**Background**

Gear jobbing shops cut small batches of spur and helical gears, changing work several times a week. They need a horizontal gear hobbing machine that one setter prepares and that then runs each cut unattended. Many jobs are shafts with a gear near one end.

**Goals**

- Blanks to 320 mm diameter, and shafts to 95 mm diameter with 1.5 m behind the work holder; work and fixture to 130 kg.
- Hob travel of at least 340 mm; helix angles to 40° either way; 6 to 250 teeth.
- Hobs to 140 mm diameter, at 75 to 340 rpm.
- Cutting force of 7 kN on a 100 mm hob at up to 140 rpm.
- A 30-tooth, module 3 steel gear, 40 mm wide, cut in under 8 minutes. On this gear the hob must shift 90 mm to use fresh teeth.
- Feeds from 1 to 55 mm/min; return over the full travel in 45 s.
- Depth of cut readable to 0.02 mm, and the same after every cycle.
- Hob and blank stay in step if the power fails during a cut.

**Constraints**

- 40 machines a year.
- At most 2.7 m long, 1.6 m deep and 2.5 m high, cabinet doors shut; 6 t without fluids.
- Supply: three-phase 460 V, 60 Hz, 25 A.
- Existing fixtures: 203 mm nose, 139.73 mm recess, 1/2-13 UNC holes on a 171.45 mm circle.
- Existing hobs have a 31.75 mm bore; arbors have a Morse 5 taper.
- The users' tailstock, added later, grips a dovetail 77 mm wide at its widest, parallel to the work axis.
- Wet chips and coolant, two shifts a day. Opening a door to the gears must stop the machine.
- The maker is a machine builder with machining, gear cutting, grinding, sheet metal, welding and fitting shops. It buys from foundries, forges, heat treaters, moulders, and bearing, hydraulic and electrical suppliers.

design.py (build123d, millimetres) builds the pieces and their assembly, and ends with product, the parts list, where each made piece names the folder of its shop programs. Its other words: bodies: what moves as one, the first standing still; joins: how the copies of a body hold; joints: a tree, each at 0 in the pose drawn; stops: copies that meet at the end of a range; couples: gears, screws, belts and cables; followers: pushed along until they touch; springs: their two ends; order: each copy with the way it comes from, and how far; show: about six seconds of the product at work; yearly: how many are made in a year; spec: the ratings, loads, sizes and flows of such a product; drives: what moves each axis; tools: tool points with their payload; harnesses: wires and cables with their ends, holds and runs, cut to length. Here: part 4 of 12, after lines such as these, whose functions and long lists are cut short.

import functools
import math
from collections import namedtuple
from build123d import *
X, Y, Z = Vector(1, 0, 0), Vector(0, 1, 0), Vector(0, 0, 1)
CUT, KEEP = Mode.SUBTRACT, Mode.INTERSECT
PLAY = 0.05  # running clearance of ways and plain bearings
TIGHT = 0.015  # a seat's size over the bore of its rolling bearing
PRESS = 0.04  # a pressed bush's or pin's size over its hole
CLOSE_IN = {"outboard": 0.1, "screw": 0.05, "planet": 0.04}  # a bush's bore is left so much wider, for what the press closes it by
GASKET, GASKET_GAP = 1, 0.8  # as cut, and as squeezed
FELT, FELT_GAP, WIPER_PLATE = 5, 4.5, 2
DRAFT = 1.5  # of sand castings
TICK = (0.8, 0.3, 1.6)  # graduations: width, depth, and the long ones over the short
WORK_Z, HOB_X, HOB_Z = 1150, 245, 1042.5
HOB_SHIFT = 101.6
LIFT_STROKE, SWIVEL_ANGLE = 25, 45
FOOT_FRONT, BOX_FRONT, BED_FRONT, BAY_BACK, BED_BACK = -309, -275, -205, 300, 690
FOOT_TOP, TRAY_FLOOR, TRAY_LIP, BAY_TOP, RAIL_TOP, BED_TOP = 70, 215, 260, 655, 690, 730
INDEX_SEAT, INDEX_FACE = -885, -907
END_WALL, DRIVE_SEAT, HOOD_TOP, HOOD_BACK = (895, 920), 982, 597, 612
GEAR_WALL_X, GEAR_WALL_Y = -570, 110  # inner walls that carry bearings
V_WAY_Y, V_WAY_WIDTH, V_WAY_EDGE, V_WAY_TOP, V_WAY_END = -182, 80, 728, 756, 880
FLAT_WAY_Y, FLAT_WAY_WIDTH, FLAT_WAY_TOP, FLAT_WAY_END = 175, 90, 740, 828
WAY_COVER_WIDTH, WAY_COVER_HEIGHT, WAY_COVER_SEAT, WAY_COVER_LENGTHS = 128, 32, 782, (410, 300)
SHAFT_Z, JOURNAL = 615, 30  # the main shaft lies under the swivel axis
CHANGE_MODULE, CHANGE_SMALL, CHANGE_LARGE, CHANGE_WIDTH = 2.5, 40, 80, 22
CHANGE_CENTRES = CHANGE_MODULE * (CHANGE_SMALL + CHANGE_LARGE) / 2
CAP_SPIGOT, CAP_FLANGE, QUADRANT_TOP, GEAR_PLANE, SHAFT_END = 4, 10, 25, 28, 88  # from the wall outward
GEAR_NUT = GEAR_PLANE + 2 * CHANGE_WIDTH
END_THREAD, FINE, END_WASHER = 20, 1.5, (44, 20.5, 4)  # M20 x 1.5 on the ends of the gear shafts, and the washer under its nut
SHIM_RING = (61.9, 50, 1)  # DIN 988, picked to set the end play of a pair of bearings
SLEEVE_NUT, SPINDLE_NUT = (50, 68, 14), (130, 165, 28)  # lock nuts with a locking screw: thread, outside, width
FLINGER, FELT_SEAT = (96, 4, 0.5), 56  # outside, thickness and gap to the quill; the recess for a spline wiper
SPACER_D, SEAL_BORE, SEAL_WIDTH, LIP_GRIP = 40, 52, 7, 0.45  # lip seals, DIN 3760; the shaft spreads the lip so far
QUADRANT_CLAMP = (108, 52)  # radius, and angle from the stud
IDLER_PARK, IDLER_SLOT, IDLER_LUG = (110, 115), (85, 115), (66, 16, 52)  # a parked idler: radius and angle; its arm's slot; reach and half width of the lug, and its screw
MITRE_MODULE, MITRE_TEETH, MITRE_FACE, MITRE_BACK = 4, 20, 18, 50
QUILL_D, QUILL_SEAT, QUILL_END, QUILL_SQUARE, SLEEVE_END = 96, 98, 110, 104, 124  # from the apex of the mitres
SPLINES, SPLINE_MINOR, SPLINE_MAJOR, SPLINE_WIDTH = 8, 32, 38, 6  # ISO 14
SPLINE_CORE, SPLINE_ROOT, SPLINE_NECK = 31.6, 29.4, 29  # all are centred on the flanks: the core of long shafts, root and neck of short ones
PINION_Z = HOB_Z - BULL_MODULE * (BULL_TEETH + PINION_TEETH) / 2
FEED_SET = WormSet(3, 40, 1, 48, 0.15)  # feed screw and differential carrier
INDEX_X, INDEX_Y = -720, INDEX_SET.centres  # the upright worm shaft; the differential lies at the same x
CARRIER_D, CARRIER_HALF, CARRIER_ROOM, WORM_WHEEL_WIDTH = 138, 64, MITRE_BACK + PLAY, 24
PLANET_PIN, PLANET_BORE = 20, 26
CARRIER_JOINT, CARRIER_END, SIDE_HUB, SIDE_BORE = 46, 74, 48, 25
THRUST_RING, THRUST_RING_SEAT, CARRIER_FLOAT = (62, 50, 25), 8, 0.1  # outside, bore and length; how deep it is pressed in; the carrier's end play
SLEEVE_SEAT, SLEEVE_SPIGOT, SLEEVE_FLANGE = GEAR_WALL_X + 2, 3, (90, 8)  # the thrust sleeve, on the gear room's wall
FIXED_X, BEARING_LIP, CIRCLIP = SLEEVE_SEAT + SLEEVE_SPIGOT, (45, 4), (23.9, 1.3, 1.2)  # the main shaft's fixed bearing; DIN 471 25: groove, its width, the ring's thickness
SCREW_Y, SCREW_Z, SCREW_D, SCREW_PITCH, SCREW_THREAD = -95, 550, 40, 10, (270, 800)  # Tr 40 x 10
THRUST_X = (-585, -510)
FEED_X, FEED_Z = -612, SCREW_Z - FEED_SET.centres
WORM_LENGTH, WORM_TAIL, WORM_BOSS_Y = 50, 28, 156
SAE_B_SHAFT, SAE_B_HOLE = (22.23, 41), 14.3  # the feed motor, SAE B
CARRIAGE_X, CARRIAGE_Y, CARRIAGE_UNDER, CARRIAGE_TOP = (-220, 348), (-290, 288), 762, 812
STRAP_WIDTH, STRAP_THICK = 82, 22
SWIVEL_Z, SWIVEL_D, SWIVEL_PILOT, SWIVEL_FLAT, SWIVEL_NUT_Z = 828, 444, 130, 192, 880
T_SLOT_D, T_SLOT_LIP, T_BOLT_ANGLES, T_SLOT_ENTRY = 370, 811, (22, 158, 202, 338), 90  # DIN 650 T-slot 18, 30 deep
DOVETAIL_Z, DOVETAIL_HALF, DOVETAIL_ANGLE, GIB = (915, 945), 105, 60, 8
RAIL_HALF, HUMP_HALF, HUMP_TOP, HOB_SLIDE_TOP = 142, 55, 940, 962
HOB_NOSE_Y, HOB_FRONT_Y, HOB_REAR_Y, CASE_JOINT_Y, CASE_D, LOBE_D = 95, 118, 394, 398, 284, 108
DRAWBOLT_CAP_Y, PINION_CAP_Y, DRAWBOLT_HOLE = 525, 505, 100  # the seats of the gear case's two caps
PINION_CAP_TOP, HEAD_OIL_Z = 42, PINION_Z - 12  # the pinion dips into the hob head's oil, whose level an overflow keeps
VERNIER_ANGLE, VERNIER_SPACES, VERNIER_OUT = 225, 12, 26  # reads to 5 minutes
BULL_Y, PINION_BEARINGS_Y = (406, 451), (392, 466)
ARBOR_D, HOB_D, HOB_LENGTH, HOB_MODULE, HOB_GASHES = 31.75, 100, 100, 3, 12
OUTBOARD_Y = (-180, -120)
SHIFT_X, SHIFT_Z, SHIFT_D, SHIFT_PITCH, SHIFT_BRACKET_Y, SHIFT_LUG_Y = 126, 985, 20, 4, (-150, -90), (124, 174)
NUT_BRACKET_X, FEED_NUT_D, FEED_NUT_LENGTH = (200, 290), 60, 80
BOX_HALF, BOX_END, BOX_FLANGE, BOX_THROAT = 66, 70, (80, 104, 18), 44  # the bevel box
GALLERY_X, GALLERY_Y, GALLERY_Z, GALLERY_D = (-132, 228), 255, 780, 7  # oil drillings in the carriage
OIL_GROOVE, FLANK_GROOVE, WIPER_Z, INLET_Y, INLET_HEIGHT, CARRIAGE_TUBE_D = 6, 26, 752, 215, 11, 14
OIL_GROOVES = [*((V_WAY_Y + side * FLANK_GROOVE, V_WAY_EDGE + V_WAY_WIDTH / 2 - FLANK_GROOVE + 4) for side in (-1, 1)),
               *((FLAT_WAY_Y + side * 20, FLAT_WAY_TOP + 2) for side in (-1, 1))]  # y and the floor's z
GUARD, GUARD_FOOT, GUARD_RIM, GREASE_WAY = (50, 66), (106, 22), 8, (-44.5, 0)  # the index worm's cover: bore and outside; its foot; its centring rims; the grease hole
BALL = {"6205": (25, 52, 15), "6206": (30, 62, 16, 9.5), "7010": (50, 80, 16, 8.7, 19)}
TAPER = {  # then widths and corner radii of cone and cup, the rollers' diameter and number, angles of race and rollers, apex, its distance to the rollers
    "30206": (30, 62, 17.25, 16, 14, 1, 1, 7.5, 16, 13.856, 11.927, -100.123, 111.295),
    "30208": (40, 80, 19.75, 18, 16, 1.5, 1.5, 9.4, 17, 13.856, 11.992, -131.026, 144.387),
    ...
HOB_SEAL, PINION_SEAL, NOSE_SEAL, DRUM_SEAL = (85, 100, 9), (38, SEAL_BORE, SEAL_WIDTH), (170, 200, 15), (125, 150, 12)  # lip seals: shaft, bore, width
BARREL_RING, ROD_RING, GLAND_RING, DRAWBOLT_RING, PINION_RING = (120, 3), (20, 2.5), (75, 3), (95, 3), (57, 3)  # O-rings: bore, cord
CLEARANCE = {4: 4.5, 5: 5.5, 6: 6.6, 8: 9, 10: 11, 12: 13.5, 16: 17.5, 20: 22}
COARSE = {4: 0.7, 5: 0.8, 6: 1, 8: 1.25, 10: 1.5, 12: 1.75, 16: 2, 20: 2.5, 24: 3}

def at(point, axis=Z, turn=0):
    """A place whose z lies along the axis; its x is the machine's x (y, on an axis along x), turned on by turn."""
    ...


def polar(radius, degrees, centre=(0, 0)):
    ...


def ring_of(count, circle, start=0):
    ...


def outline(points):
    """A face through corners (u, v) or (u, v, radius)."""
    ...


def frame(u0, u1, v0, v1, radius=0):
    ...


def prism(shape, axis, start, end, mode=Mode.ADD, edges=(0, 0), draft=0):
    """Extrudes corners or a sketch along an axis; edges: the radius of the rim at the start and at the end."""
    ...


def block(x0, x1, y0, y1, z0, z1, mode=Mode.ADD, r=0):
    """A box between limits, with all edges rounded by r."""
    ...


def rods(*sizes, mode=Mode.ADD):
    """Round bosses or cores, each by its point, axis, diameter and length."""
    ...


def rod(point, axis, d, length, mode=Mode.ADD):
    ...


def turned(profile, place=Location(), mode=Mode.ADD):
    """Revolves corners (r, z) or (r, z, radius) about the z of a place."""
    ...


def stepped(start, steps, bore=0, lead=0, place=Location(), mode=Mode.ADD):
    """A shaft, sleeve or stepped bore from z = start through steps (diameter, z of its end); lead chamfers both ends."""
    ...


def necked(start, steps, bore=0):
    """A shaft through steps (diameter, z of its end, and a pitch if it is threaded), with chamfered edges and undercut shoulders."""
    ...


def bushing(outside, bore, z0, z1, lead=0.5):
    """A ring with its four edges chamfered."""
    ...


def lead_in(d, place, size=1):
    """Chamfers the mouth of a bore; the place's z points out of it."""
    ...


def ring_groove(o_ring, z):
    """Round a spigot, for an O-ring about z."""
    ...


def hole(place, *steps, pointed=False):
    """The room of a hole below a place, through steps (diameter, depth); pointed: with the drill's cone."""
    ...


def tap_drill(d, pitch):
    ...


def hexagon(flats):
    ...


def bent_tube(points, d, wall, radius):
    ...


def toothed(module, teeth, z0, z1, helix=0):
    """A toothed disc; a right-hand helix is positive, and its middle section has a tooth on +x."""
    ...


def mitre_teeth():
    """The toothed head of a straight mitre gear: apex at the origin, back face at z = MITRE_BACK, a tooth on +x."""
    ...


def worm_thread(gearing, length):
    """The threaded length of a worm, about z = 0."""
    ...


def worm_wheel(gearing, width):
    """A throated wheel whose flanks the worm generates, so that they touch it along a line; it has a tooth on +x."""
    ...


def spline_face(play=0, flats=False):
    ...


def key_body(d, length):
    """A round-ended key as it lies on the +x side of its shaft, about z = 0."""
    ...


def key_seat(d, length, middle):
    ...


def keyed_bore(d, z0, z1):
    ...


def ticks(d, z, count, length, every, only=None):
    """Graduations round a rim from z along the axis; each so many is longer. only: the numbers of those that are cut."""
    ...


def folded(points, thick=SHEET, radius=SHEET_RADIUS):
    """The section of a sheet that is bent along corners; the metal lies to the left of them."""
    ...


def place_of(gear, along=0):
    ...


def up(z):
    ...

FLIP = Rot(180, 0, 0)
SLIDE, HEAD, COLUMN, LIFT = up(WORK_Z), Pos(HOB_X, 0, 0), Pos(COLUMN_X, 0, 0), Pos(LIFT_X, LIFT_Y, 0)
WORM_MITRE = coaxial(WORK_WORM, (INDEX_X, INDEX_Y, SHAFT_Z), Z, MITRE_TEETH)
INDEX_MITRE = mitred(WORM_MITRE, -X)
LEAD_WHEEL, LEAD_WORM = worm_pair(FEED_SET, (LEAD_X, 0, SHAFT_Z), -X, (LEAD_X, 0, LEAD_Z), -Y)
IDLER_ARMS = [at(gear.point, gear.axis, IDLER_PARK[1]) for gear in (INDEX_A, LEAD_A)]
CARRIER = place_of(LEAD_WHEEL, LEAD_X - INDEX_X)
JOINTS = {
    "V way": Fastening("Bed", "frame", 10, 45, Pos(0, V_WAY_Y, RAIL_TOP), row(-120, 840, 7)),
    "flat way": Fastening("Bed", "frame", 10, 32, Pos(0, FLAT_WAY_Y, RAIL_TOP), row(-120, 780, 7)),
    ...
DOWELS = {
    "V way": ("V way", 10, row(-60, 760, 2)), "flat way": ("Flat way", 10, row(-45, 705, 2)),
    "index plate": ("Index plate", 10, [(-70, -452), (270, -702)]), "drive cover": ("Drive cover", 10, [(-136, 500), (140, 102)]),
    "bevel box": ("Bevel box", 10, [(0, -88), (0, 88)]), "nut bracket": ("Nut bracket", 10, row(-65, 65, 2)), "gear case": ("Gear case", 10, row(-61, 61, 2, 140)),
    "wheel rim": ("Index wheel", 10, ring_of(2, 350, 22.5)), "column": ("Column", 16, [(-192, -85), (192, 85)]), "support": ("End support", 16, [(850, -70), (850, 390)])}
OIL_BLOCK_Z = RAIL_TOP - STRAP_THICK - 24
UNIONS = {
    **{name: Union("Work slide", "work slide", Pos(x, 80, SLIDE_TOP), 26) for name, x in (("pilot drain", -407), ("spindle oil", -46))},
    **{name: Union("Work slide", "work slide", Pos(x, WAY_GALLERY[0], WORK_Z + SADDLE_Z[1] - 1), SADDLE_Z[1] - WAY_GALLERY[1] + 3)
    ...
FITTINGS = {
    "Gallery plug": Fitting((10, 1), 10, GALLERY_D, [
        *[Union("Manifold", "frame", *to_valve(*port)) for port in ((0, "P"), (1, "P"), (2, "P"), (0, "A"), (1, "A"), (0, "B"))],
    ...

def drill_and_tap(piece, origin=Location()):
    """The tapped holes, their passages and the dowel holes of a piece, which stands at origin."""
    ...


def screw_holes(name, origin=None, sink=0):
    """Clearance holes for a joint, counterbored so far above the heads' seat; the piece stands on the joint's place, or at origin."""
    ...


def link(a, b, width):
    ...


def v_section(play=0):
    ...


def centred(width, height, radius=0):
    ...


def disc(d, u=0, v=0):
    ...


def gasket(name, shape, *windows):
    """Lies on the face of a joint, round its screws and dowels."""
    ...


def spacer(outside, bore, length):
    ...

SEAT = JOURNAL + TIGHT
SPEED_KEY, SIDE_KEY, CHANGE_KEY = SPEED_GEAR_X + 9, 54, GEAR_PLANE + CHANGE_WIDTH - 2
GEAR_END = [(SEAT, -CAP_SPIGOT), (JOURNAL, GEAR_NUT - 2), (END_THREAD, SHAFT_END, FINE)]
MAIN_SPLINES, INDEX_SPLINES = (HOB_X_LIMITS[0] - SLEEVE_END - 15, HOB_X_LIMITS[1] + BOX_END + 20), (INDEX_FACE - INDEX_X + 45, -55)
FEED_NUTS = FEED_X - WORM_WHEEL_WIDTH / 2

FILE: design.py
def make_differential_carrier():
    """The planets' pin lies along its x."""
    bore, rim = SIDE_HUB / 2, CARRIER_D / 2
    with BuildPart() as carrier:
        turned([(bore, -CARRIER_JOINT), (rim, -CARRIER_JOINT), (rim, CARRIER_HALF - 13), (rim - 13, CARRIER_HALF), (32 - PLAY / 2, CARRIER_HALF), (32 - PLAY / 2, CARRIER_END, 1), (bore, CARRIER_END)])
        prism(centred(2 * CARRIER_ROOM, 2 * CARRIER_ROOM, 14), "z", -CARRIER_ROOM, CARRIER_ROOM, CUT)
        rod((-CARRIER_D, 0, 0), X, PLANET_PIN, 2 * CARRIER_D, CUT)
        rod((0, -CARRIER_D, 5), Y, 56, 2 * CARRIER_D, CUT)
        drill_and_tap("Differential carrier", CARRIER)
    return carrier.part


def make_carrier_cover():
    with BuildPart() as cover:
        stepped(0, [(CARRIER_D, 17), (64, CARRIER_END - CARRIER_JOINT)], SIDE_HUB, 1)
        rod((0, 0, 0), Z, 96, CARRIER_ROOM - CARRIER_JOINT, CUT)
        screw_holes("carrier cover", sink=10)
        rods(*[((*spot, 0), Z, 12, 17) for spot in ring_of(6, 80, 30)], mode=CUT)  # they let the oil bath in
    return cover.part


def make_thrust_ring():
    """The carrier's left hub runs against it; it is faced to bring the carrier's wheel onto the middle of the lead worm."""
    outside, bore, length = THRUST_RING
    return spacer(outside + PRESS, bore, length)


SLEEVE_LENGTH, SLEEVE_WINDOW = SLEEVE_SEAT - INDEX_X - CARRIER_END - CARRIER_FLOAT, (14, 34, 7)  # the window's ends, and its sill above the axis


def make_thrust_sleeve():
    """Clamps the main shaft's fixed bearing, and its end stops the carrier's right hub. Oil drips in through the window, and a dam turns it to the bearing."""
    start, end, sill = SLEEVE_WINDOW
    with BuildPart() as sleeve:
        stepped(-SLEEVE_SPIGOT, [(BALL["6205"][1] - PLAY, 0), SLEEVE_FLANGE, (64, SLEEVE_LENGTH)], lead=0.5)
        stepped(-SLEEVE_SPIGOT, [(BEARING_LIP[0], end + 6), (36, SLEEVE_LENGTH - 3), (THRUST_RING[1], SLEEVE_LENGTH)], mode=CUT)
        block(-40, 40, -40, -sill, start, end, CUT)
        screw_holes("thrust sleeve")
    return sleeve.part


def make_carrier_wheel():
    with BuildPart() as wheel:
        worm_wheel(FEED_SET, WORM_WHEEL_WIDTH)
        Cylinder(32, WORM_WHEEL_WIDTH, mode=CUT)
        screw_holes("carrier wheel", place_of(LEAD_WHEEL), sink=10)
    return wheel.part


def make_feed_wheel():
    with BuildPart() as wheel:
        worm_wheel(FEED_SET, WORM_WHEEL_WIDTH)
        stepped(WORM_WHEEL_WIDTH / 2, [(56, THRUST_X[0] - FEED_X - 3), (42, THRUST_X[0] - FEED_X)])
        keyed_bore(JOURNAL, -20, 40)
    return wheel.part


def make_feed_screw():
    start, end = SCREW_THREAD
    with BuildPart() as screw:
        necked(FEED_NUTS - 27, [(END_THREAD, FEED_NUTS + 2, FINE), (JOURNAL, THRUST_X[0]), (SEAT, THRUST_X[1]), (SCREW_D, start - 15), (28, start), (SCREW_D, end),
                                (28 - PLAY, END_WALL[1] - 2)])
        key_seat(JOURNAL, 25, FEED_X + 6)
    return screw.part


def make_screw_bush():
    return spacer(TAPER["30206"][1] + 2 * PRESS, 28 + CLOSE_IN["screw"], END_WALL[1] - END_WALL[0])


def worm_shaft(worm_y, tail):
    """Its z runs out of the gear box's front face."""
    rear, front, worm = BOX_FRONT - GEAR_WALL_Y, -CAP_SPIGOT - TAPER["30206"][2], BOX_FRONT - worm_y
    necked(tail[0], [*tail[1:], (SEAT, rear), (38, front), *GEAR_END])
    add(up(worm) * worm_thread(FEED_SET, WORM_LENGTH))
    key_seat(JOURNAL, 40, CHANGE_KEY)


COUPLING_Y = (600, 680.5)


def make_feed_worm():
    with BuildPart() as shaft:
        worm_shaft(SCREW_Y, [BOX_FRONT - COUPLING_Y[0] - 38, (SAE_B_SHAFT[0], BOX_FRONT - COUPLING_Y[0]), (WORM_TAIL, BOX_FRONT - GEAR_WALL_Y - 20)])
        key_seat(SAE_B_SHAFT[0], 25, BOX_FRONT - COUPLING_Y[0] - 19)
    return shaft.part


def make_lead_worm():
    with BuildPart() as shaft:
        worm_shaft(0, [BOX_FRONT - GEAR_WALL_Y - 20])
    return shaft.part


def make_coupling():
    with BuildPart() as sleeve:
        stepped(0, [(48, COUPLING_Y[1] - COUPLING_Y[0])], lead=1)
        keyed_bore(SAE_B_SHAFT[0], 0, COUPLING_Y[1] - COUPLING_Y[0])
    return sleeve.part


def make_output_shaft():
    side = INDEX_FACE - INDEX_X
    with BuildPart() as shaft:
        necked(side + 33, [(SIDE_BORE, -80), (SEAT, -64), (38, -CAP_SPIGOT - BALL["6206"][2]), *GEAR_END])
        key_seat(SIDE_BORE, 25, side + SIDE_KEY)
        key_seat(JOURNAL, 40, CHANGE_KEY)
    return shaft.part


def make_index_shaft():
    with BuildPart() as shaft:
        necked(INDEX_SPLINES[0] - 2, [(SPLINE_NECK, -30), (38, -CAP_SPIGOT - BALL["6206"][2]), *GEAR_END])
        prism(spline_face(PLAY, flats=True), "z", *INDEX_SPLINES)
        key_seat(JOURNAL, 40, CHANGE_KEY)
    return shaft.part


CAP_SIDE = at((0, 50, CAP_FLANGE / 2), Y)  # M6, for a grease nipple; on the lead worm for the differential's lock screw


def make_bearing_cap():
    """Its boss holds a lip seal and is the pivot of a quadrant."""
    with BuildPart() as cap:
        stepped(SHIM_RING[2] - CAP_SPIGOT, [(62 - PLAY, 0), (102, CAP_FLANGE), (60 - PLAY, QUADRANT_TOP)], SPACER_D + 1, 0.5)
        rod((0, 0, -CAP_SPIGOT), Z, 55, 3, CUT)
        rod((0, 0, QUADRANT_TOP), -Z, SEAL_BORE, SEAL_WIDTH + 1, CUT)
        lead_in(SEAL_BORE, up(QUADRANT_TOP), 0.7)
        block(-15, 15, CAP_SIDE.position.Y, 52, 0, CAP_FLANGE, CUT)
        add(hole(CAP_SIDE, (6, 32)), mode=CUT)
        screw_holes("cap 1", sink=10)
    return cap.part


def make_gear_spacer():
    return spacer(SPACER_D, JOURNAL, GEAR_PLANE + CAP_SPIGOT)


def make_gear_collar():
    with BuildPart() as part:
        bushing(45, JOURNAL, 0, CHANGE_WIDTH)
        keyed_bore(JOURNAL, 0, CHANGE_WIDTH)
    return part.part


def change_gear(teeth):
    with BuildPart() as gear:
        toothed(CHANGE_MODULE, teeth, 1, CHANGE_WIDTH - 1)
        rod((0, 0, 0), Z, 50, CHANGE_WIDTH)
        keyed_bore(JOURNAL, 0, CHANGE_WIDTH)
        for mouth in (FLIP, up(CHANGE_WIDTH)):
            lead_in(JOURNAL, mouth)
    return gear.part


def make_small_change_gear():
    return change_gear(CHANGE_SMALL)


def make_large_change_gear():
    return change_gear(CHANGE_LARGE)

def make_quadrant():
    radius, angle = QUADRANT_CLAMP
    with BuildPart() as quadrant:
        with BuildSketch():
            Circle(46)
            add(link((0, 0), (CHANGE_CENTRES + 25, 0), 50))
            add(outline([(0, 0), (*polar(radius + 32, -angle - 22), 15), (*polar(radius + 34, -angle + 10), 80), polar(radius + 25, 0)]))
            Circle(30, mode=CUT)
            add(link((85, 0), (CHANGE_CENTRES + 25, 0), 16.5), mode=CUT)
            SlotArc(Edge.make_circle(radius, start_angle=-angle - 10, end_angle=-angle + 14), 13.5, mode=CUT)
        extrude(amount=QUADRANT_TOP - CAP_FLANGE)
    return quadrant.part


IDLER_SLIT = frame(-IDLER_LUG[0] - 2, -25, -1, 1)


def idler_arm_face():
    reach, half, _ = IDLER_LUG
    with BuildSketch() as sketch:
        add([disc(88), link((0, 0), (IDLER_SLOT[1], 0), 44), outline(frame(-reach, 0, -half, half, 3))])
        add(link(*[(x, 0) for x in IDLER_SLOT], 16.5), mode=CUT)
    return sketch.sketch


def make_idler_arm():
    """Clamped on the boss of a bearing cap. With the quadrant swung back, its idler goes between the first two gears and reverses the train, for work or hobs of the other hand."""
    with BuildPart() as arm:
        prism(idler_arm_face(), "z", CAP_FLANGE, QUADRANT_TOP)
        rod((0, 0, 0), Z, 60, QUADRANT_TOP, CUT)
        prism(IDLER_SLIT, "z", 0, QUADRANT_TOP, CUT)
        screw_holes("idler arm 1", IDLER_ARMS[0])
        drill_and_tap("Idler arm", IDLER_ARMS[0])
    return arm.part


def make_stud_bolt():
    with BuildPart() as bolt:
        stepped(CAP_FLANGE - 7, [(30, CAP_FLANGE), (16, SHAFT_END)], lead=1)
        for side in (-1, 1):
            block(-15, 15, side * 12, side * 15, 0, CAP_FLANGE, CUT)
    return bolt.part


def make_stud_bush():
    with BuildPart() as bush:
        stepped(QUADRANT_TOP, [(40, GEAR_PLANE - 0.1), (22 - PLAY, GEAR_NUT + 0.1)], 16.25)
    return bush.part


KEY_RELIEF = (14.4, 6.5, 5)  # centre and width of the flutes beside the sleeve's key


def make_stud_sleeve():
    """Couples the two middle gears; its key is cut from the solid."""
    x, y, width = KEY_RELIEF
    with BuildPart() as sleeve:
        stepped(GEAR_PLANE, [(JOURNAL, GEAR_NUT)], 22)
        block(13, 18, -4, 4, GEAR_PLANE, GEAR_NUT)
        for side in (-1, 1):
            prism(link((x, side * y), (20, side * y), width), "z", GEAR_PLANE, GEAR_NUT, CUT)
    return sleeve.part


def make_shaft_washer():
    return spacer(*END_WASHER)


def make_stud_washer():
    return spacer(42, 16.5, 4)


def make_mitre_sleeve():
    with BuildPart() as gear:
        mitre_teeth()
        necked(MITRE_BACK - 2, [(58, MITRE_BACK + 2), (50 + TIGHT, QUILL_END - 2 * FINE), (50, SLEEVE_END, FINE)])
        prism(spline_face(), "z", 20, SLEEVE_END, CUT)
    return gear.part


QUILL_BEARINGS = (MITRE_BACK + 2, QUILL_END - BALL["7010"][2])


def make_quill():
    with BuildPart() as quill:
        stepped(QUILL_BEARINGS[0], [(QUILL_D - 0.02, QUILL_END)], lead=1)
        prism(centred(QUILL_SQUARE, QUILL_SQUARE, 9), "z", QUILL_SEAT, QUILL_END)
        stepped(MITRE_BACK, [(80 - TIGHT, QUILL_BEARINGS[0] + BALL["7010"][2]), (73, QUILL_BEARINGS[1]), (80 - TIGHT, QUILL_END)], mode=CUT)
        for mouth in (up(QUILL_BEARINGS[0]) * FLIP, up(QUILL_END)):
            lead_in(80 - TIGHT, mouth, 0.5)
        screw_holes("quill 1", at(INDEX_MITRE.point, INDEX_MITRE.axis))
    return quill.part


def make_top_quill():
    """The quill in the top of the bed; grease goes down its wall to the index mitres."""
    with BuildPart() as quill:
        add(make_quill())
        rod((*GREASE_WAY, MITRE_BACK), Z, 5, QUILL_END - MITRE_BACK, CUT)
        drill_and_tap("Top quill", at(WORM_MITRE.point))
    return quill.part


def make_guard_foot():
    """Covers the top quill's lock nut, and centres the index worm's guard."""
    d, height = GUARD_FOOT
    with BuildPart() as foot:
        stepped(0, [(d, height), (GUARD[0] - 1, height + GUARD_RIM)], SPLINE_MAJOR + 4, 1)
        rod((0, 0, 0), Z, SLEEVE_NUT[1] + 6, SLEEVE_NUT[2] + 2, CUT)
        screw_holes("guard foot", sink=height)
        drill_and_tap("Guard foot", JOINTS["guard foot"].place)
    return foot.part


def make_flinger_nut():
    """Sets the bearings of a quill that faces chips and coolant: its disc covers them, and it carries the wiper of the splines."""
    (size, outside, width), (d, thick, gap) = SLEEVE_NUT, FLINGER
    with BuildPart() as nut:
        stepped(0, [(outside - 10, gap), (d, gap + thick), (outside, width + FELT)], size)
        rod((0, 0, width), Z, FELT_SEAT, FELT, CUT)
        rod((0, 0, width / 2 + 1), X, 6, d, CUT)
        for side in (-1, 1):
            block(-d, d, side * 32.5, side * d, gap + thick, width + FELT, CUT)
    return nut.part


def spline_wiper(flats):
    """Turns with the sleeve, and fills the grooves of the shaft that slides through it."""
    with BuildPart() as felt:
        stepped(0, [(FELT_SEAT, FELT)])
        prism(spline_face(PLAY, flats), "z", 0, FELT, CUT)
    return felt.part


def make_spline_wiper():
    return spline_wiper(False)


def make_pinion_wiper():
    return spline_wiper(True)


# ---------------------------------------------------------------- carriage and hob head, about the swivel axis

@functools.cache
def carriage_casting():
    (x0, x1), (y0, y1) = CARRIAGE_X, CARRIAGE_Y
    with BuildPart() as carriage:
        prism(frame(x0, x1, y0, y1, 24), "z", RAIL_TOP, CARRIAGE_TOP, edges=(0, 20))
        prism([(-80, -240, 30), (318, -240, 75), (318, 262, 50), (-80, 262, 30)], "z", CARRIAGE_TOP - 1, SWIVEL_Z - 2, edges=(0, 5))
        prism([(0, -226), (304, -226, 61), (304, 248, 36), (0, 248)], "z", CARRIAGE_TOP - 12, SWIVEL_Z, CUT)
        rod((0, 0, CARRIAGE_UNDER), Z, SWIVEL_D - 6, SWIVEL_Z - CARRIAGE_UNDER)
        rod((0, 0, SWIVEL_Z), Z, SWIVEL_PILOT - PLAY, 6)
        for y in (V_WAY_Y, FLAT_WAY_Y):
            block(x0 - 30, x1 + 30, y - 56, y + 56, CARRIAGE_UNDER + 2, WAY_COVER_SEAT)
        prism(frame(240, 290, -30, 110, 20), "z", RAIL_TOP, SWIVEL_Z, CUT)  # chips and coolant fall through here
        block(x0, x1, V_WAY_Y + V_WAY_WIDTH / 2, FLAT_WAY_Y - FLAT_WAY_WIDTH / 2 - 2, RAIL_TOP, CARRIAGE_UNDER, CUT)
    return carriage.part


V_GUIDE = [(V_WAY_Y + y, z) for y, z in [(-V_WAY_WIDTH / 2 - 2, RAIL_TOP), (V_WAY_WIDTH / 2, RAIL_TOP), v_section(PLAY)[0], (7, V_WAY_TOP + 5 + PLAY),
                                         (-7, V_WAY_TOP + 5 + PLAY), (-V_WAY_WIDTH / 2 - 2, V_WAY_EDGE - 2 + PLAY)]]
FLAT_GUIDE = frame(FLAT_WAY_Y - FLAT_WAY_WIDTH / 2 - 2, FLAT_WAY_Y + FLAT_WAY_WIDTH / 2 + 2, RAIL_TOP, FLAT_WAY_TOP + PLAY)
T_SLOT = [(T_SLOT_D / 2 + side * half, z) for side in (1, -1) for half, z in [(9, SWIVEL_Z), (9, T_SLOT_LIP), (16, T_SLOT_LIP), (16, T_SLOT_LIP - 13)][::side]]
OIL_GROOVE_X = (CARRIAGE_X[0] + 30, CARRIAGE_X[1] - 30)


def make_carriage():
    with BuildPart() as carriage:
        add(carriage_casting())
        for guide in (V_GUIDE, FLAT_GUIDE):
            prism(guide, "x", *CARRIAGE_X, CUT)
        stepped(CARRIAGE_UNDER, [(146, PINION_Z - QUILL_SEAT), (QUILL_D, PINION_Z)], mode=CUT)
        turned(T_SLOT, mode=CUT)
        rod((*polar(T_SLOT_D / 2, T_SLOT_ENTRY), T_SLOT_LIP - 13), Z, 44, 40, CUT)
        # oil from the inlet through the galleries and their jets to the grooves of both ways and to the feed nut
        for y, floor in OIL_GROOVES:
            prism(link(*[(x, y) for x in OIL_GROOVE_X], OIL_GROOVE), "z", V_WAY_EDGE, floor, CUT)
        rod((GALLERY_X[0], INLET_Y, GALLERY_Z), Z, 6, CARRIAGE_TOP - GALLERY_Z, CUT)
        drill_and_tap("Carriage", HEAD)
    return carriage.part


def wiper(way, z0, z1, gap):
    """Straddles a way's section (y, z), clear of it by gap."""
    with BuildPart() as part:
        prism(frame(-52, 52, -28, 11, 4), "z", z0, z1)
        side = [(y + math.copysign(gap, y), z - WIPER_Z + gap) for y, z in way]
        prism([(side[0][0], -30), *side, (side[-1][0], -30)], "z", z0, z1, CUT)
        screw_holes("wiper 1")
    return part.part


FLAT_SECTION = [(FLAT_WAY_WIDTH / 2, FLAT_WAY_TOP), (-FLAT_WAY_WIDTH / 2, FLAT_WAY_TOP)]


def make_v_wiper():
    return wiper(v_section(), 0, FELT, 0)


def make_v_wiper_plate():
    return wiper(v_section(), FELT_GAP, FELT_GAP + WIPER_PLATE, 1)


def make_flat_wiper():
    return wiper(FLAT_SECTION, 0, FELT, 0)


def make_flat_wiper_plate():
    return wiper(FLAT_SECTION, FELT_GAP, FELT_GAP + WIPER_PLATE, 1)


SPLINE_COLLAR = (BOX_THROAT, 50, 5)  # diameter in the felt; diameter and width of its flange


def make_spline_collar():
    """Turns with the main shaft and travels with the bevel box: it fills the grooves, and is round for the felt."""
    d, flange, width = SPLINE_COLLAR
    with BuildPart() as collar:
        stepped(-width - PLAY, [(flange, -PLAY), (d, 12)], lead=0.5)
        prism(spline_face(), "z", -width - 1, 12, CUT)
    return collar.part


def wiper_ring(bore, z0, z1):
    """Round the main shaft's collar where it leaves the bevel box."""
    with BuildPart() as part:
        stepped(z0, [(76, z1)], bore)
        screw_holes("shaft wiper")
    return part.part


def make_shaft_wiper():
    return wiper_ring(SPLINE_COLLAR[0], 0, FELT)


def make_shaft_wiper_plate():
    return wiper_ring(SPLINE_COLLAR[0] + 1, FELT_GAP, FELT_GAP + WIPER_PLATE)


def make_carriage_strap():
    half = (CARRIAGE_X[1] - CARRIAGE_X[0]) / 2 - 24
    with BuildPart() as strap:
        prism([(-half, 0, 16), (half, 0, 16), (half, STRAP_WIDTH), (-half, STRAP_WIDTH)], "z", 0, STRAP_THICK)
        block(-half, half, STRAP_WIDTH - 16, STRAP_WIDTH, 0, PLAY, CUT)
        screw_holes("strap 1", sink=20)
        drill_and_tap("Carriage strap", JOINTS["strap 1"].place)
    return strap.part


def way_cover(length):
    half = WAY_COVER_WIDTH / 2
    with BuildPart() as cover:
        prism(folded([(half, 3 - WAY_COVER_HEIGHT), (half, 3), (-half, 3), (-half, 3 - WAY_COVER_HEIGHT)], 3), "x", 1, length)
        screw_holes("way cover 1")
    return cover.part


def make_front_way_cover():
    return way_cover(WAY_COVER_LENGTHS[0])


def make_rear_way_cover():
    return way_cover(WAY_COVER_LENGTHS[1])


def bevel_box_body():
    """As cast: parted at y = 0, with stock on the faces that are machined."""
    reach, half, thick = BOX_FLANGE
    left, right, floor = -QUILL_SEAT - 4, BOX_END + 4, SHAFT_Z - 63
    with BuildPart() as box:
        for side in (-1, 1):
            prism([(left, floor, 12), (right, floor, 12), (right, CARRIAGE_UNDER), (left, CARRIAGE_UNDER)], "y", 0, side * BOX_HALF, edges=(0, 6), draft=DRAFT)
            prism(frame(left - 1, reach, CARRIAGE_UNDER - thick - 5, CARRIAGE_UNDER + 5), "y", 0, side * half, draft=DRAFT)
    return box.part


def bevel_box_room():
    """Cored, round the two mitres."""
    block(-MITRE_BACK - 2, MITRE_BACK + 2, -MITRE_BACK - 2, MITRE_BACK + 2, SHAFT_Z - MITRE_BACK, SHAFT_Z + MITRE_BACK + 2, CUT, r=10)


def make_bevel_box():
    """Hangs under the carriage, round the main shaft."""
    reach, half, thick = BOX_FLANGE
    with BuildPart() as box:
        add(bevel_box_body())
        block(-QUILL_SEAT, reach + 5, -half, half, SHAFT_Z - 70, CARRIAGE_UNDER, KEEP)
        block(BOX_END, reach + 5, -half, half, SHAFT_Z - 70, CARRIAGE_UNDER - thick - 10, CUT)
        for side in (-1, 1):
            block(-QUILL_SEAT, reach + 5, side * (BOX_HALF + 2), side * half, SHAFT_Z, CARRIAGE_UNDER - thick, CUT)
        bevel_box_room()
        prism(centred(QUILL_SQUARE + 8, QUILL_SQUARE + 8, 12), "z", SHAFT_Z + QUILL_SEAT, CARRIAGE_UNDER, CUT)
        for axis in (Z, -X):
            stepped(MITRE_BACK - 2, [(QUILL_D, QUILL_SEAT)], place=at((0, 0, SHAFT_Z), axis), mode=CUT)
        stepped(0, [(BOX_THROAT, BOX_END - SPLINE_COLLAR[2] - 2 * PLAY), (SPLINE_COLLAR[1] + 2 * PLAY, BOX_END)], place=at((0, 0, SHAFT_Z), X), mode=CUT)
        screw_holes("bevel box", HEAD)
        drill_and_tap("Bevel box", HEAD)
    return box.part


UPRIGHT_COLLAR = (PINION_Z - SHAFT_Z) / 2 - SLEEVE_END
UPRIGHT_SPLINES = (UPRIGHT_COLLAR + 15, (PINION_Z - SHAFT_Z) / 2 - 47)


def make_upright_shaft():
    """Joins the two mitres on the swivel axis."""
    start, end = UPRIGHT_SPLINES
    with BuildPart() as shaft:
        necked(-end - 2, [(SPLINE_NECK, -UPRIGHT_COLLAR), (42, UPRIGHT_COLLAR), (SPLINE_NECK, end + 2)])
        for side in (-1, 1):
            prism(spline_face(PLAY, flats=True), "z", side * start, side * end)
    return shaft.part


NUT_BRACKET = (81, 41, (NUT_BRACKET_X[1] - NUT_BRACKET_X[0]) / 2, CARRIAGE_UNDER - SCREW_Z)  # half the flange, the width and the leg; drop to the screw


def nut_bracket_body(stock=0, draft=0):
    """An I section, parted at y = 0; its edge is machined all round."""
    flange, width, half, drop = NUT_BRACKET
    thick = JOINTS["nut bracket"].grip + stock
    side = [(flange + stock, -stock), (flange + stock, thick), (half + stock, thick, 0 if stock else 10.5), (half + stock, drop + 42 + stock)]
    with BuildPart() as body:
        for y in (-width, width):
            prism(side + [(-p[0], *p[1:]) for p in side[::-1]], "y", 0, y, draft=draft)
            prism(frame(14 - half, half - 14, 26, drop - 44, 12), "y", y, 0.3 * y, CUT, edges=(0, 6), draft=2 * DRAFT)
    return body.part


def make_nut_bracket():
    """Hangs the feed nut under the carriage."""
    _, _, half, drop = NUT_BRACKET
    with BuildPart() as bracket:
        add(nut_bracket_body())
        rod((-half, 0, drop), X, FEED_NUT_D, 2 * half, CUT)
        rod((GALLERY_X[1] - sum(NUT_BRACKET_X) / 2, 0, 0), Z, GALLERY_D, drop, CUT)
        screw_holes("nut bracket")
        drill_and_tap("Nut bracket", JOINTS["nut bracket"].place)
    return bracket.part


THREAD_WIPER, NUT_MOUTHS = (52, SCREW_D, 6), (up(-FEED_NUT_LENGTH) * FLIP, up(12))  # one at each end keeps chips out and oil in


def make_feed_nut():
    with BuildPart() as nut:
        stepped(-FEED_NUT_LENGTH, [(FEED_NUT_D - 0.02, 2)], lead=1)
        prism(centred(76, 76, 8), "z", 0, 12)
        rod((0, 0, 12), -Z, SCREW_D, FEED_NUT_LENGTH + 12, CUT)
        rod((0, 0, GALLERY_X[1] - NUT_BRACKET_X[1]), Y, 6, FEED_NUT_D, CUT)
        add([hole(mouth, (THREAD_WIPER[0], THREAD_WIPER[2])) for mouth in NUT_MOUTHS], mode=CUT)
        screw_holes("feed nut")
    return nut.part


def make_oil_block():
    """Joins the hose from the bed to the carriage's tube; what the jets can't pass at 5 bar goes by a relief elbow and a second hose to the chip bay."""
    with BuildPart() as part:
        block(-32, 32, -18, 18, 0, 40)
        add(hole(at((32, 6, 24), X), (CARRIAGE_TUBE_D, 12)), mode=CUT)
        screw_holes("oil block", sink=20)
        drill_and_tap("Oil block", JOINTS["oil block"].place)
    return part.part


def make_oil_inlet():
    """Leads the carriage's tube down into the galleries, over an O-ring."""
    with BuildPart() as part:
        prism([(-37, -25, 2), (13, -25, 20), (13, 25, 20), (-37, 25, 2)], "z", 0, 2 * INLET_HEIGHT)
        add(hole(at((-37, 0, INLET_HEIGHT), -X), (CARRIAGE_TUBE_D, 12), (GALLERY_D, 41)), mode=CUT)
        add(hole(FLIP, (12, 1.6), (6, INLET_HEIGHT)), mode=CUT)
        screw_holes("oil inlet", sink=10)
    return part.part


def carriage_tube_path():
    front, right, low, high = CARRIAGE_Y[0] - CARRIAGE_TUBE_D / 2, CARRIAGE_X[1] - 10, OIL_BLOCK_Z, CARRIAGE_TOP + INLET_HEIGHT
    return [(sum(CARRIAGE_X) / 2 + 20, -268, low), (right, -268, low), (right, front, low + 42), (right, front, 780), (-75, front, 780), (-160, front, CARRIAGE_TOP + 12),
            (-231, -245, high), (-231, INLET_Y, high), (GALLERY_X[0] - 25, INLET_Y, high)], CARRIAGE_TUBE_D, 1.5, 22


def make_carriage_tube():
    return bent_tube(*carriage_tube_path())


def make_tube_clip():
    with BuildPart() as clip:
        prism([(-24, 0), (0, 0), (0, 7), (10, 7), (10, 17, 9), (-10, 17, 9), (-10, 4), (-24, 4)], "x", -8, 8)
        rod((-8, 0, 7), X, 14, 16, CUT)
        block(-8, 8, -7, 7, 0, 7, CUT)
        screw_holes("tube clip")
    return clip.part


def dovetail_half(z):
    return DOVETAIL_HALF - (z - DOVETAIL_Z[0]) / math.tan(math.radians(DOVETAIL_ANGLE))


GIB_SCREWS, GIB_Z, GIB_NUT_SEAT = (-105, 0, 105), sum(DOVETAIL_Z) / 2, 24
GIB_CLAMPS = (-52.5, 52.5)  # they lock the hob slide after each shift
SWIVEL_RIM, SWIVEL_TICKS = SWIVEL_Z + 28, (SWIVEL_D, SWIVEL_Z, 360, 7, 5, range(VERNIER_ANGLE - SWIVEL_ANGLE - 5, VERNIER_ANGLE + SWIVEL_ANGLE + 6))
DOVETAIL = [(side * dovetail_half(z) - GIB * (side < 0), z) for side in (1, -1) for z in DOVETAIL_Z[::side]]
HUMP_Y, BOLT_SEAT = (-75, QUILL_SEAT), (18, 8)
QUILL_NOTCH = frame(-HUMP_HALF - 3, HUMP_HALF + 3, SWIVEL_Z + 4, DOVETAIL_Z[1] + 20, 10)


def bolt_seat(angle):
    """Keeps a T-bolt square in its slot."""
    return link(*[polar((T_SLOT_D + side * BOLT_SEAT[0]) / 2, angle) for side in (-1, 1)], BOLT_SEAT[0])


def swivel_casting():
    r, (z0, z1) = SWIVEL_D / 2, DOVETAIL_Z
    with BuildPart() as swivel:
        turned([(0, SWIVEL_Z), (r, SWIVEL_Z), (r, SWIVEL_RIM), (r - 8, SWIVEL_RIM), (r - 12, z0 - 16, 30), (RAIL_HALF + 4, z1 - 2), (0, z1 - 2)])
        prism([(-RAIL_HALF, -155, 10), (-80, -SWIVEL_FLAT), (80, -SWIVEL_FLAT), (RAIL_HALF, -155, 10), (RAIL_HALF, 150, 10), (-RAIL_HALF, 150, 10)], "z", SWIVEL_Z + 20, z1)
        block(-r, r, -r, -SWIVEL_FLAT, SWIVEL_RIM, z1, CUT)
    return swivel.part


def make_swivel():
    r, (z0, z1) = SWIVEL_D / 2, DOVETAIL_Z
    with BuildPart() as swivel:
        add(swivel_casting())
        prism(DOVETAIL, "y", -r, r, CUT)
        block(-HUMP_HALF, HUMP_HALF, *HUMP_Y, z0 - 1, HUMP_TOP)
        prism(QUILL_NOTCH, "y", QUILL_SEAT, r, CUT)
        stepped(SWIVEL_Z, [(SWIVEL_PILOT, SWIVEL_Z + 7), (QUILL_D + 2, PINION_Z - 10)], mode=CUT)
        stepped(-SWIVEL_FLAT, [(30, -110), (44, -62), (QUILL_D, QUILL_SEAT)], place=at((0, 0, PINION_Z), Y), mode=CUT)
        for angle in T_BOLT_ANGLES:
            stepped(SWIVEL_Z, [(CLEARANCE[16], SWIVEL_NUT_Z), (46, z1)], place=Pos(polar(T_SLOT_D / 2, angle)), mode=CUT)
            prism(bolt_seat(angle), "z", SWIVEL_Z, SWIVEL_Z + BOLT_SEAT[1], CUT)
        for y in GIB_SCREWS + GIB_CLAMPS:
            stepped(-60, [(GIB_NUT_SEAT, 0), (10, 45)], place=at((-RAIL_HALF, y, GIB_Z), X), mode=CUT)
        ticks(*SWIVEL_TICKS)
        drill_and_tap("Swivel", HEAD)
    return swivel.part


def make_swivel_cap():
    with BuildPart() as cap:
        turned([(0, -6), (15 - PLAY, -6), (15 - PLAY, 0), (28, 0), (28, 26, 12), (8, 28), (0, 28)])
        screw_holes("swivel cap", sink=20)
        drill_and_tap("Swivel cap", JOINTS["swivel cap"].place)
    return cap.part


VERNIER_MARKS = [k * (1 - 1 / VERNIER_SPACES) for k in range(-VERNIER_SPACES // 2, VERNIER_SPACES // 2 + 1)]  # degrees from the zero mark
VERNIER_HEIGHT = SWIVEL_Z - CARRIAGE_TOP


def vernier_mark(degrees):
    """The corners of a graduation; the vernier's x points away from the swivel axis."""
    length = 6 * (1 if degrees else TICK[2])
    return [polar(SWIVEL_D / 2 + r, degrees + side * math.degrees(TICK[0] / SWIVEL_D)) for r, side in ((-1, -1), (length, -1), (length, 1), (-1, 1))]


def make_vernier():
    """Stands beside the swivel's degree scale; twelve spaces span eleven degrees."""
    with BuildPart() as vernier:
        prism(frame(SWIVEL_D / 2 - 10, SWIVEL_D / 2 + VERNIER_OUT, -30, 30, 4), "z", 0, VERNIER_HEIGHT)
        rod((0, 0, 0), Z, SWIVEL_D + 0.4, VERNIER_HEIGHT, CUT)
        for degrees in VERNIER_MARKS:
            prism(vernier_mark(degrees), "z", VERNIER_HEIGHT - TICK[1], VERNIER_HEIGHT, CUT)
        screw_holes("vernier", sink=10)
    return vernier.part


def make_gib():
    z0, z1 = DOVETAIL_Z
    with BuildPart() as gib:
        prism([(-dovetail_half(z0) - GIB, z0), (-dovetail_half(z0), z0), (-dovetail_half(z1 - 1), z1 - 1), (-dovetail_half(z1 - 1) - GIB, z1 - 1)], "y", -150, 150)
        for y in GIB_SCREWS + GIB_CLAMPS:
            rod((-dovetail_half(GIB_Z) - 4.5, y, GIB_Z), -X, 10.2, 20, CUT)
    return gib.part


def case_outline(grow=0):
    """The pear shape round bull gear and pinion, across y."""
    with BuildSketch() as sketch:
        large, small = CASE_D / 2 + grow, LOBE_D / 2 + grow
        lean = math.degrees(math.asin((large - small) / (HOB_Z - PINION_Z)))
        add([disc(2 * large, 0, HOB_Z), disc(2 * small, 0, PINION_Z)])
        add(outline([polar(large, -lean, (0, HOB_Z)), polar(large, 180 + lean, (0, HOB_Z)), polar(small, 180 + lean, (0, PINION_Z)), polar(small, -lean, (0, PINION_Z))]))
    return sketch.sketch


def case_boss(u, v, grow=0):
    """Round a screw of the gear case, and on into its wall."""
    return link((u, HOB_Z - v), (0.8 * u, HOB_Z - 0.9 * v), 24 + 2 * grow)


def case_flange():
    with BuildSketch() as sketch:
        add([case_outline(), *[case_boss(u, v) for u, v in JOINTS["gear case"].pattern]])
    return sketch.sketch


def case_room():
    """Inside the gear case, with the bosses of its dowels."""
    with BuildSketch() as sketch:
        add(case_outline(-9))
        add([disc(24, u, HOB_Z - v) for u, v in DOWELS["gear case"][2]], mode=CUT)
    return sketch.sketch


OUTBOARD_KEY = at((0, sum(OUTBOARD_Y) / 2, HOB_SLIDE_TOP - 25), Y, -90)  # lines the outboard support up with the spindle
HOB_AXIS, PINION_AXIS = at((0, 0, HOB_Z), Y), at((0, 0, PINION_Z), Y)


@functools.cache
def hob_slide_casting():
    z0, z1 = DOVETAIL_Z
    hood, hood_y = 122, 280
    with BuildPart() as slide:
        block(-DOVETAIL_HALF, DOVETAIL_HALF, OUTBOARD_Y[0] - 8, hood_y + 10, z0 + PLAY, HOB_SLIDE_TOP)
        turned([(0, HOB_FRONT_Y), (94, HOB_FRONT_Y, 8), (94, hood_y + 10), (0, hood_y + 10)], HOB_AXIS)
        block(-80, 80, HOB_FRONT_Y + 8, hood_y + 10, z1, HOB_Z)
        prism([(-hood, z1 + 2, 25), (hood, z1 + 2, 25), (hood, HOB_Z + 140, 112), (-hood, HOB_Z + 140, 112)], "y", CASE_JOINT_Y, hood_y - 25, edges=(0, 8))
        prism(frame(-50, 50, PINION_Z - 50, HOB_Z, 48), "y", CASE_JOINT_Y, hood_y + 10)
        prism(case_flange(), "y", CASE_JOINT_Y - 26, CASE_JOINT_Y)
        prism(frame(60, SHIFT_X + 22, SHIFT_Z - 24, SHIFT_Z + 24, 18), "y", *SHIFT_LUG_Y)
        block(100, hood, 320, 360, 985, 1065)
        rod((SHIFT_X, SHIFT_LUG_Y[1], SHIFT_Z), Y, 38, HOB_SHIFT + 16, CUT)
        block(-HUMP_HALF - 2, HUMP_HALF + 2, -200, 200, z0, HUMP_TOP + 2, CUT)
        # the oil chamber round the spindle
        turned([(0, HOB_FRONT_Y), (44, HOB_FRONT_Y), (44, 156), (68, 156, 10), (68, hood_y + 20), (35, hood_y + 20), (35, CASE_JOINT_Y), (0, CASE_JOINT_Y)], HOB_AXIS, CUT)
        prism([(-96, z1 + 22, 45), (96, z1 + 22, 45), (96, HOB_Z + 116, 88), (-96, HOB_Z + 116, 88)], "y", hood_y, 360, CUT, edges=(6, 6))
    return slide.part


def dovetail_flank(side):
    z0, z1 = DOVETAIL_Z
    return [(side * (dovetail_half(z0) - PLAY), z0), (side * 150, z0), (side * 150, z1 + 1), (side * (dovetail_half(z1 + 1) - PLAY), z1 + 1)]


PINION_MOUTH = PINION_AXIS * up(290) * FLIP
OVERFLOW_SEAT, CASE_PLUG = (HEAD.inverse() * seat.place for seat in (UNIONS["head overflow"], *FITTINGS["Gallery plug"].seats) if seat.body == "hob slide")


def make_hob_slide():
    front, rear, pinion = TAPER["30212"], TAPER["30210"], TAPER["30208"]
    with BuildPart() as slide:
        add(hob_slide_casting())
        for side in (-1, 1):
            prism(dovetail_flank(side), "y", -200, 295, CUT)
        stepped(HOB_FRONT_Y, [(front[1], HOB_FRONT_Y + front[2]), (100, HOB_FRONT_Y + 60), (80, HOB_REAR_Y - rear[2]), (rear[1], CASE_JOINT_Y)], place=HOB_AXIS, mode=CUT)
        stepped(PINION_MOUTH.position.Y, [(44, PINION_BEARINGS_Y[0] - 25), (70, PINION_BEARINGS_Y[0] - pinion[2]), (pinion[1], CASE_JOINT_Y)], place=PINION_AXIS, mode=CUT)
        add([hole(PINION_MOUTH, (SEAL_BORE, SEAL_WIDTH + 1)), OUTBOARD_KEY * key_body(50, 45), hole(OVERFLOW_SEAT * FLIP, (24, 9))], mode=CUT)
        rod((SHIFT_X, SHIFT_LUG_Y[0], SHIFT_Z), Y, SHIFT_D, SHIFT_LUG_Y[1] - SHIFT_LUG_Y[0], CUT)
        drill_and_tap("Hob slide", HEAD)
    return slide.part


CASE_RIM, CASE_BACK = CASE_JOINT_Y + GASKET_GAP, BULL_Y[1] + 15


def gear_case_room(rim, stock=0):
    with BuildPart() as room:
        prism(case_room(), "y", rim, CASE_BACK - 10)
        turned([(0, CASE_BACK - 12), (60, CASE_BACK - 12), (46, DRAWBOLT_CAP_Y - 22), (45, DRAWBOLT_CAP_Y + stock), (0, DRAWBOLT_CAP_Y + stock)], HOB_AXIS)
        turned([(0, CASE_BACK - 12), (27, CASE_BACK - 12), (26, PINION_CAP_Y + stock), (0, PINION_CAP_Y + stock)], PINION_AXIS)
    return room.part


def gear_case_casting(rim=CASE_RIM, stock=0):
    grow = (CASE_RIM - rim) * math.tan(math.radians(1))
    with BuildPart() as case:
        prism(case_outline(grow), "y", rim, CASE_BACK, edges=(0, 14), draft=1)
        for u, v in JOINTS["gear case"].pattern:
            prism(case_boss(u, v, grow), "y", rim, CASE_JOINT_Y + JOINTS["gear case"].grip, draft=1)
        turned([(0, CASE_BACK - 5), (74, CASE_BACK - 5), (70, DRAWBOLT_CAP_Y + stock), (0, DRAWBOLT_CAP_Y + stock)], HOB_AXIS)
        turned([(0, CASE_BACK - 15), (50, CASE_BACK - 15), (48, PINION_CAP_Y + stock), (0, PINION_CAP_Y + stock)], PINION_AXIS)
        add(gear_case_room(rim, stock), mode=CUT)
    return case.part


def make_gear_case():
    cone = TAPER["30206"]
    with BuildPart() as case:
        add(gear_case_casting())
        stepped(CASE_BACK - 12, [(cone[1], PINION_CAP_Y)], place=PINION_AXIS, mode=CUT)
        stepped(CASE_BACK - 12, [(DRAWBOLT_HOLE, DRAWBOLT_CAP_Y)], place=HOB_AXIS, mode=CUT)
        add(hole(CASE_PLUG * FLIP, (16, 4)), mode=CUT)
        screw_holes("gear case", HEAD)
        drill_and_tap("Gear case", HEAD)
    return case.part


CAP_RING_Z, CAP_NOTCHES = -6, [link((u, v), (1.3 * u, 1.3 * v), 11) for u, v in JOINTS["drawbolt cap"].pattern]
PINION_CAP_SPIGOT = PINION_CAP_Y - PINION_BEARINGS_Y[1] - TAPER["30206"][2] - SHIM_RING[2]


def make_drawbolt_cap():
    """Comes off, above the oil, for the spanner and the drift on the drawbolt."""
    spigot = (DRAWBOLT_HOLE - 2 * PLAY) / 2
    with BuildPart() as cap:
        turned([(0, 26), (40, 26), (40, -12), (spigot - 1, -12), (spigot, -11), (spigot, 0), (64, 0), (62, 35, 22), (30, 40), (0, 40)])
        ring_groove(DRAWBOLT_RING, CAP_RING_Z)
        for notch in CAP_NOTCHES:
            prism(notch, "z", JOINTS["drawbolt cap"].grip, 40, CUT)
        screw_holes("drawbolt cap")
    return cap.part


def make_pinion_cap():
    """Sets the pinion's taper bearings through a shim ring, with the gear case screwed home."""
    spigot = (TAPER["30206"][1] - PLAY) / 2
    with BuildPart() as cap:
        turned([(0, 12), (24, 12), (24, -PINION_CAP_SPIGOT), (spigot - 1, -PINION_CAP_SPIGOT), (spigot, 1 - PINION_CAP_SPIGOT), (spigot, 0), (46, 0), (46, 12), (42, 12), (41, PINION_CAP_TOP, 10), (0, PINION_CAP_TOP)])
        ring_groove(PINION_RING, CAP_RING_Z)
        screw_holes("pinion cap", sink=30)
        drill_and_tap("Pinion cap", JOINTS["pinion cap"].place)
    return cap.part


def make_case_gasket():
    on_joint = Rot(0, 0, 180) * Pos(0, -HOB_Z)
    return gasket("gear case", on_joint * case_flange(), on_joint * case_room())


MORSE_5, MORSE_DEPTH = (44.399, 0.0526), 129.5  # MT5: diameter at the mouth, and its loss a millimetre
DRAWBOLT_SEAT, BULL_KEY = 480, 424
DRIVE_SLOT = (45, 12)  # DIN 2201: takes the flats of the arbor


def make_hob_spindle():
    (mouth, loss), (width, depth) = MORSE_5, DRIVE_SLOT
    with BuildPart() as spindle:
        necked(HOB_NOSE_Y - depth, [(HOB_SEAL[0], HOB_FRONT_Y), (60 + TIGHT, HOB_FRONT_Y + 30), (58, HOB_REAR_Y - 30), (50 + TIGHT, HOB_REAR_Y), (50, BULL_Y[1] - 3),
                                    (50, DRAWBOLT_SEAT, FINE)], CLEARANCE[20])
        turned([(0, HOB_NOSE_Y), (mouth / 2, HOB_NOSE_Y), ((mouth - loss * 135) / 2, HOB_NOSE_Y + 135), (0, HOB_NOSE_Y + 135)], mode=CUT)
        block(-50, 50, -width / 2, width / 2, HOB_NOSE_Y - depth, HOB_NOSE_Y, CUT)
        rod((0, 0, HOB_NOSE_Y), -Z, 50, depth, CUT)
        key_seat(50, 45, BULL_KEY)
    return spindle.part


ARBOR_COLLAR_Y, ARBOR_NUT_Y = 78, OUTBOARD_Y[0] - 10


def make_arbor():
    (mouth, loss), (width, depth) = MORSE_5, DRIVE_SLOT
    start, end = ARBOR_NUT_Y - 26, HOB_NOSE_Y + MORSE_DEPTH
    with BuildPart() as arbor:
        necked(start, [(30, ARBOR_NUT_Y + 3, FINE), (ARBOR_D - 0.01, ARBOR_COLLAR_Y), (60, HOB_NOSE_Y - 3)])
        turned([(0, HOB_NOSE_Y - 3), (mouth / 2, HOB_NOSE_Y - 3), (mouth / 2, HOB_NOSE_Y), ((mouth - loss * MORSE_DEPTH) / 2, end), (0, end)])
        for side in (-1, 1):
            block(-40, 40, side * (width - PLAY) / 2, side * 40, HOB_NOSE_Y - depth - 1, HOB_NOSE_Y, CUT)
        add(hole(up(end), (20, 36), (tap_drill(20, COARSE[20]), 44)), mode=CUT)
        turned([(0, start), (7, start), (0, start + 12)], mode=CUT)
        key_seat(ARBOR_D, 90, 0)
    return arbor.part


def make_drawbolt():
    with BuildPart() as bolt:
        stepped(HOB_NOSE_Y + MORSE_DEPTH - 30, [(20, DRAWBOLT_SEAT), (36, DRAWBOLT_SEAT + 8)], lead=1)
        prism(hexagon(24), "z", DRAWBOLT_SEAT + 8, DRAWBOLT_SEAT + 28)
    return bolt.part


def make_arbor_spacer():
    return spacer(50, ARBOR_D, ARBOR_COLLAR_Y - HOB_LENGTH / 2)

def make_arbor_sleeve():
    return spacer(55 - PLAY, ARBOR_D, -HOB_LENGTH / 2 - ARBOR_NUT_Y)


def make_arbor_nut():
    with BuildPart() as nut:
        stepped(0, [(76, 24)], 30, 2)
        for side in (-1, 1):
            block(side * 32.5, side * 40, -40, 40, 8, 24, CUT)
    return nut.part
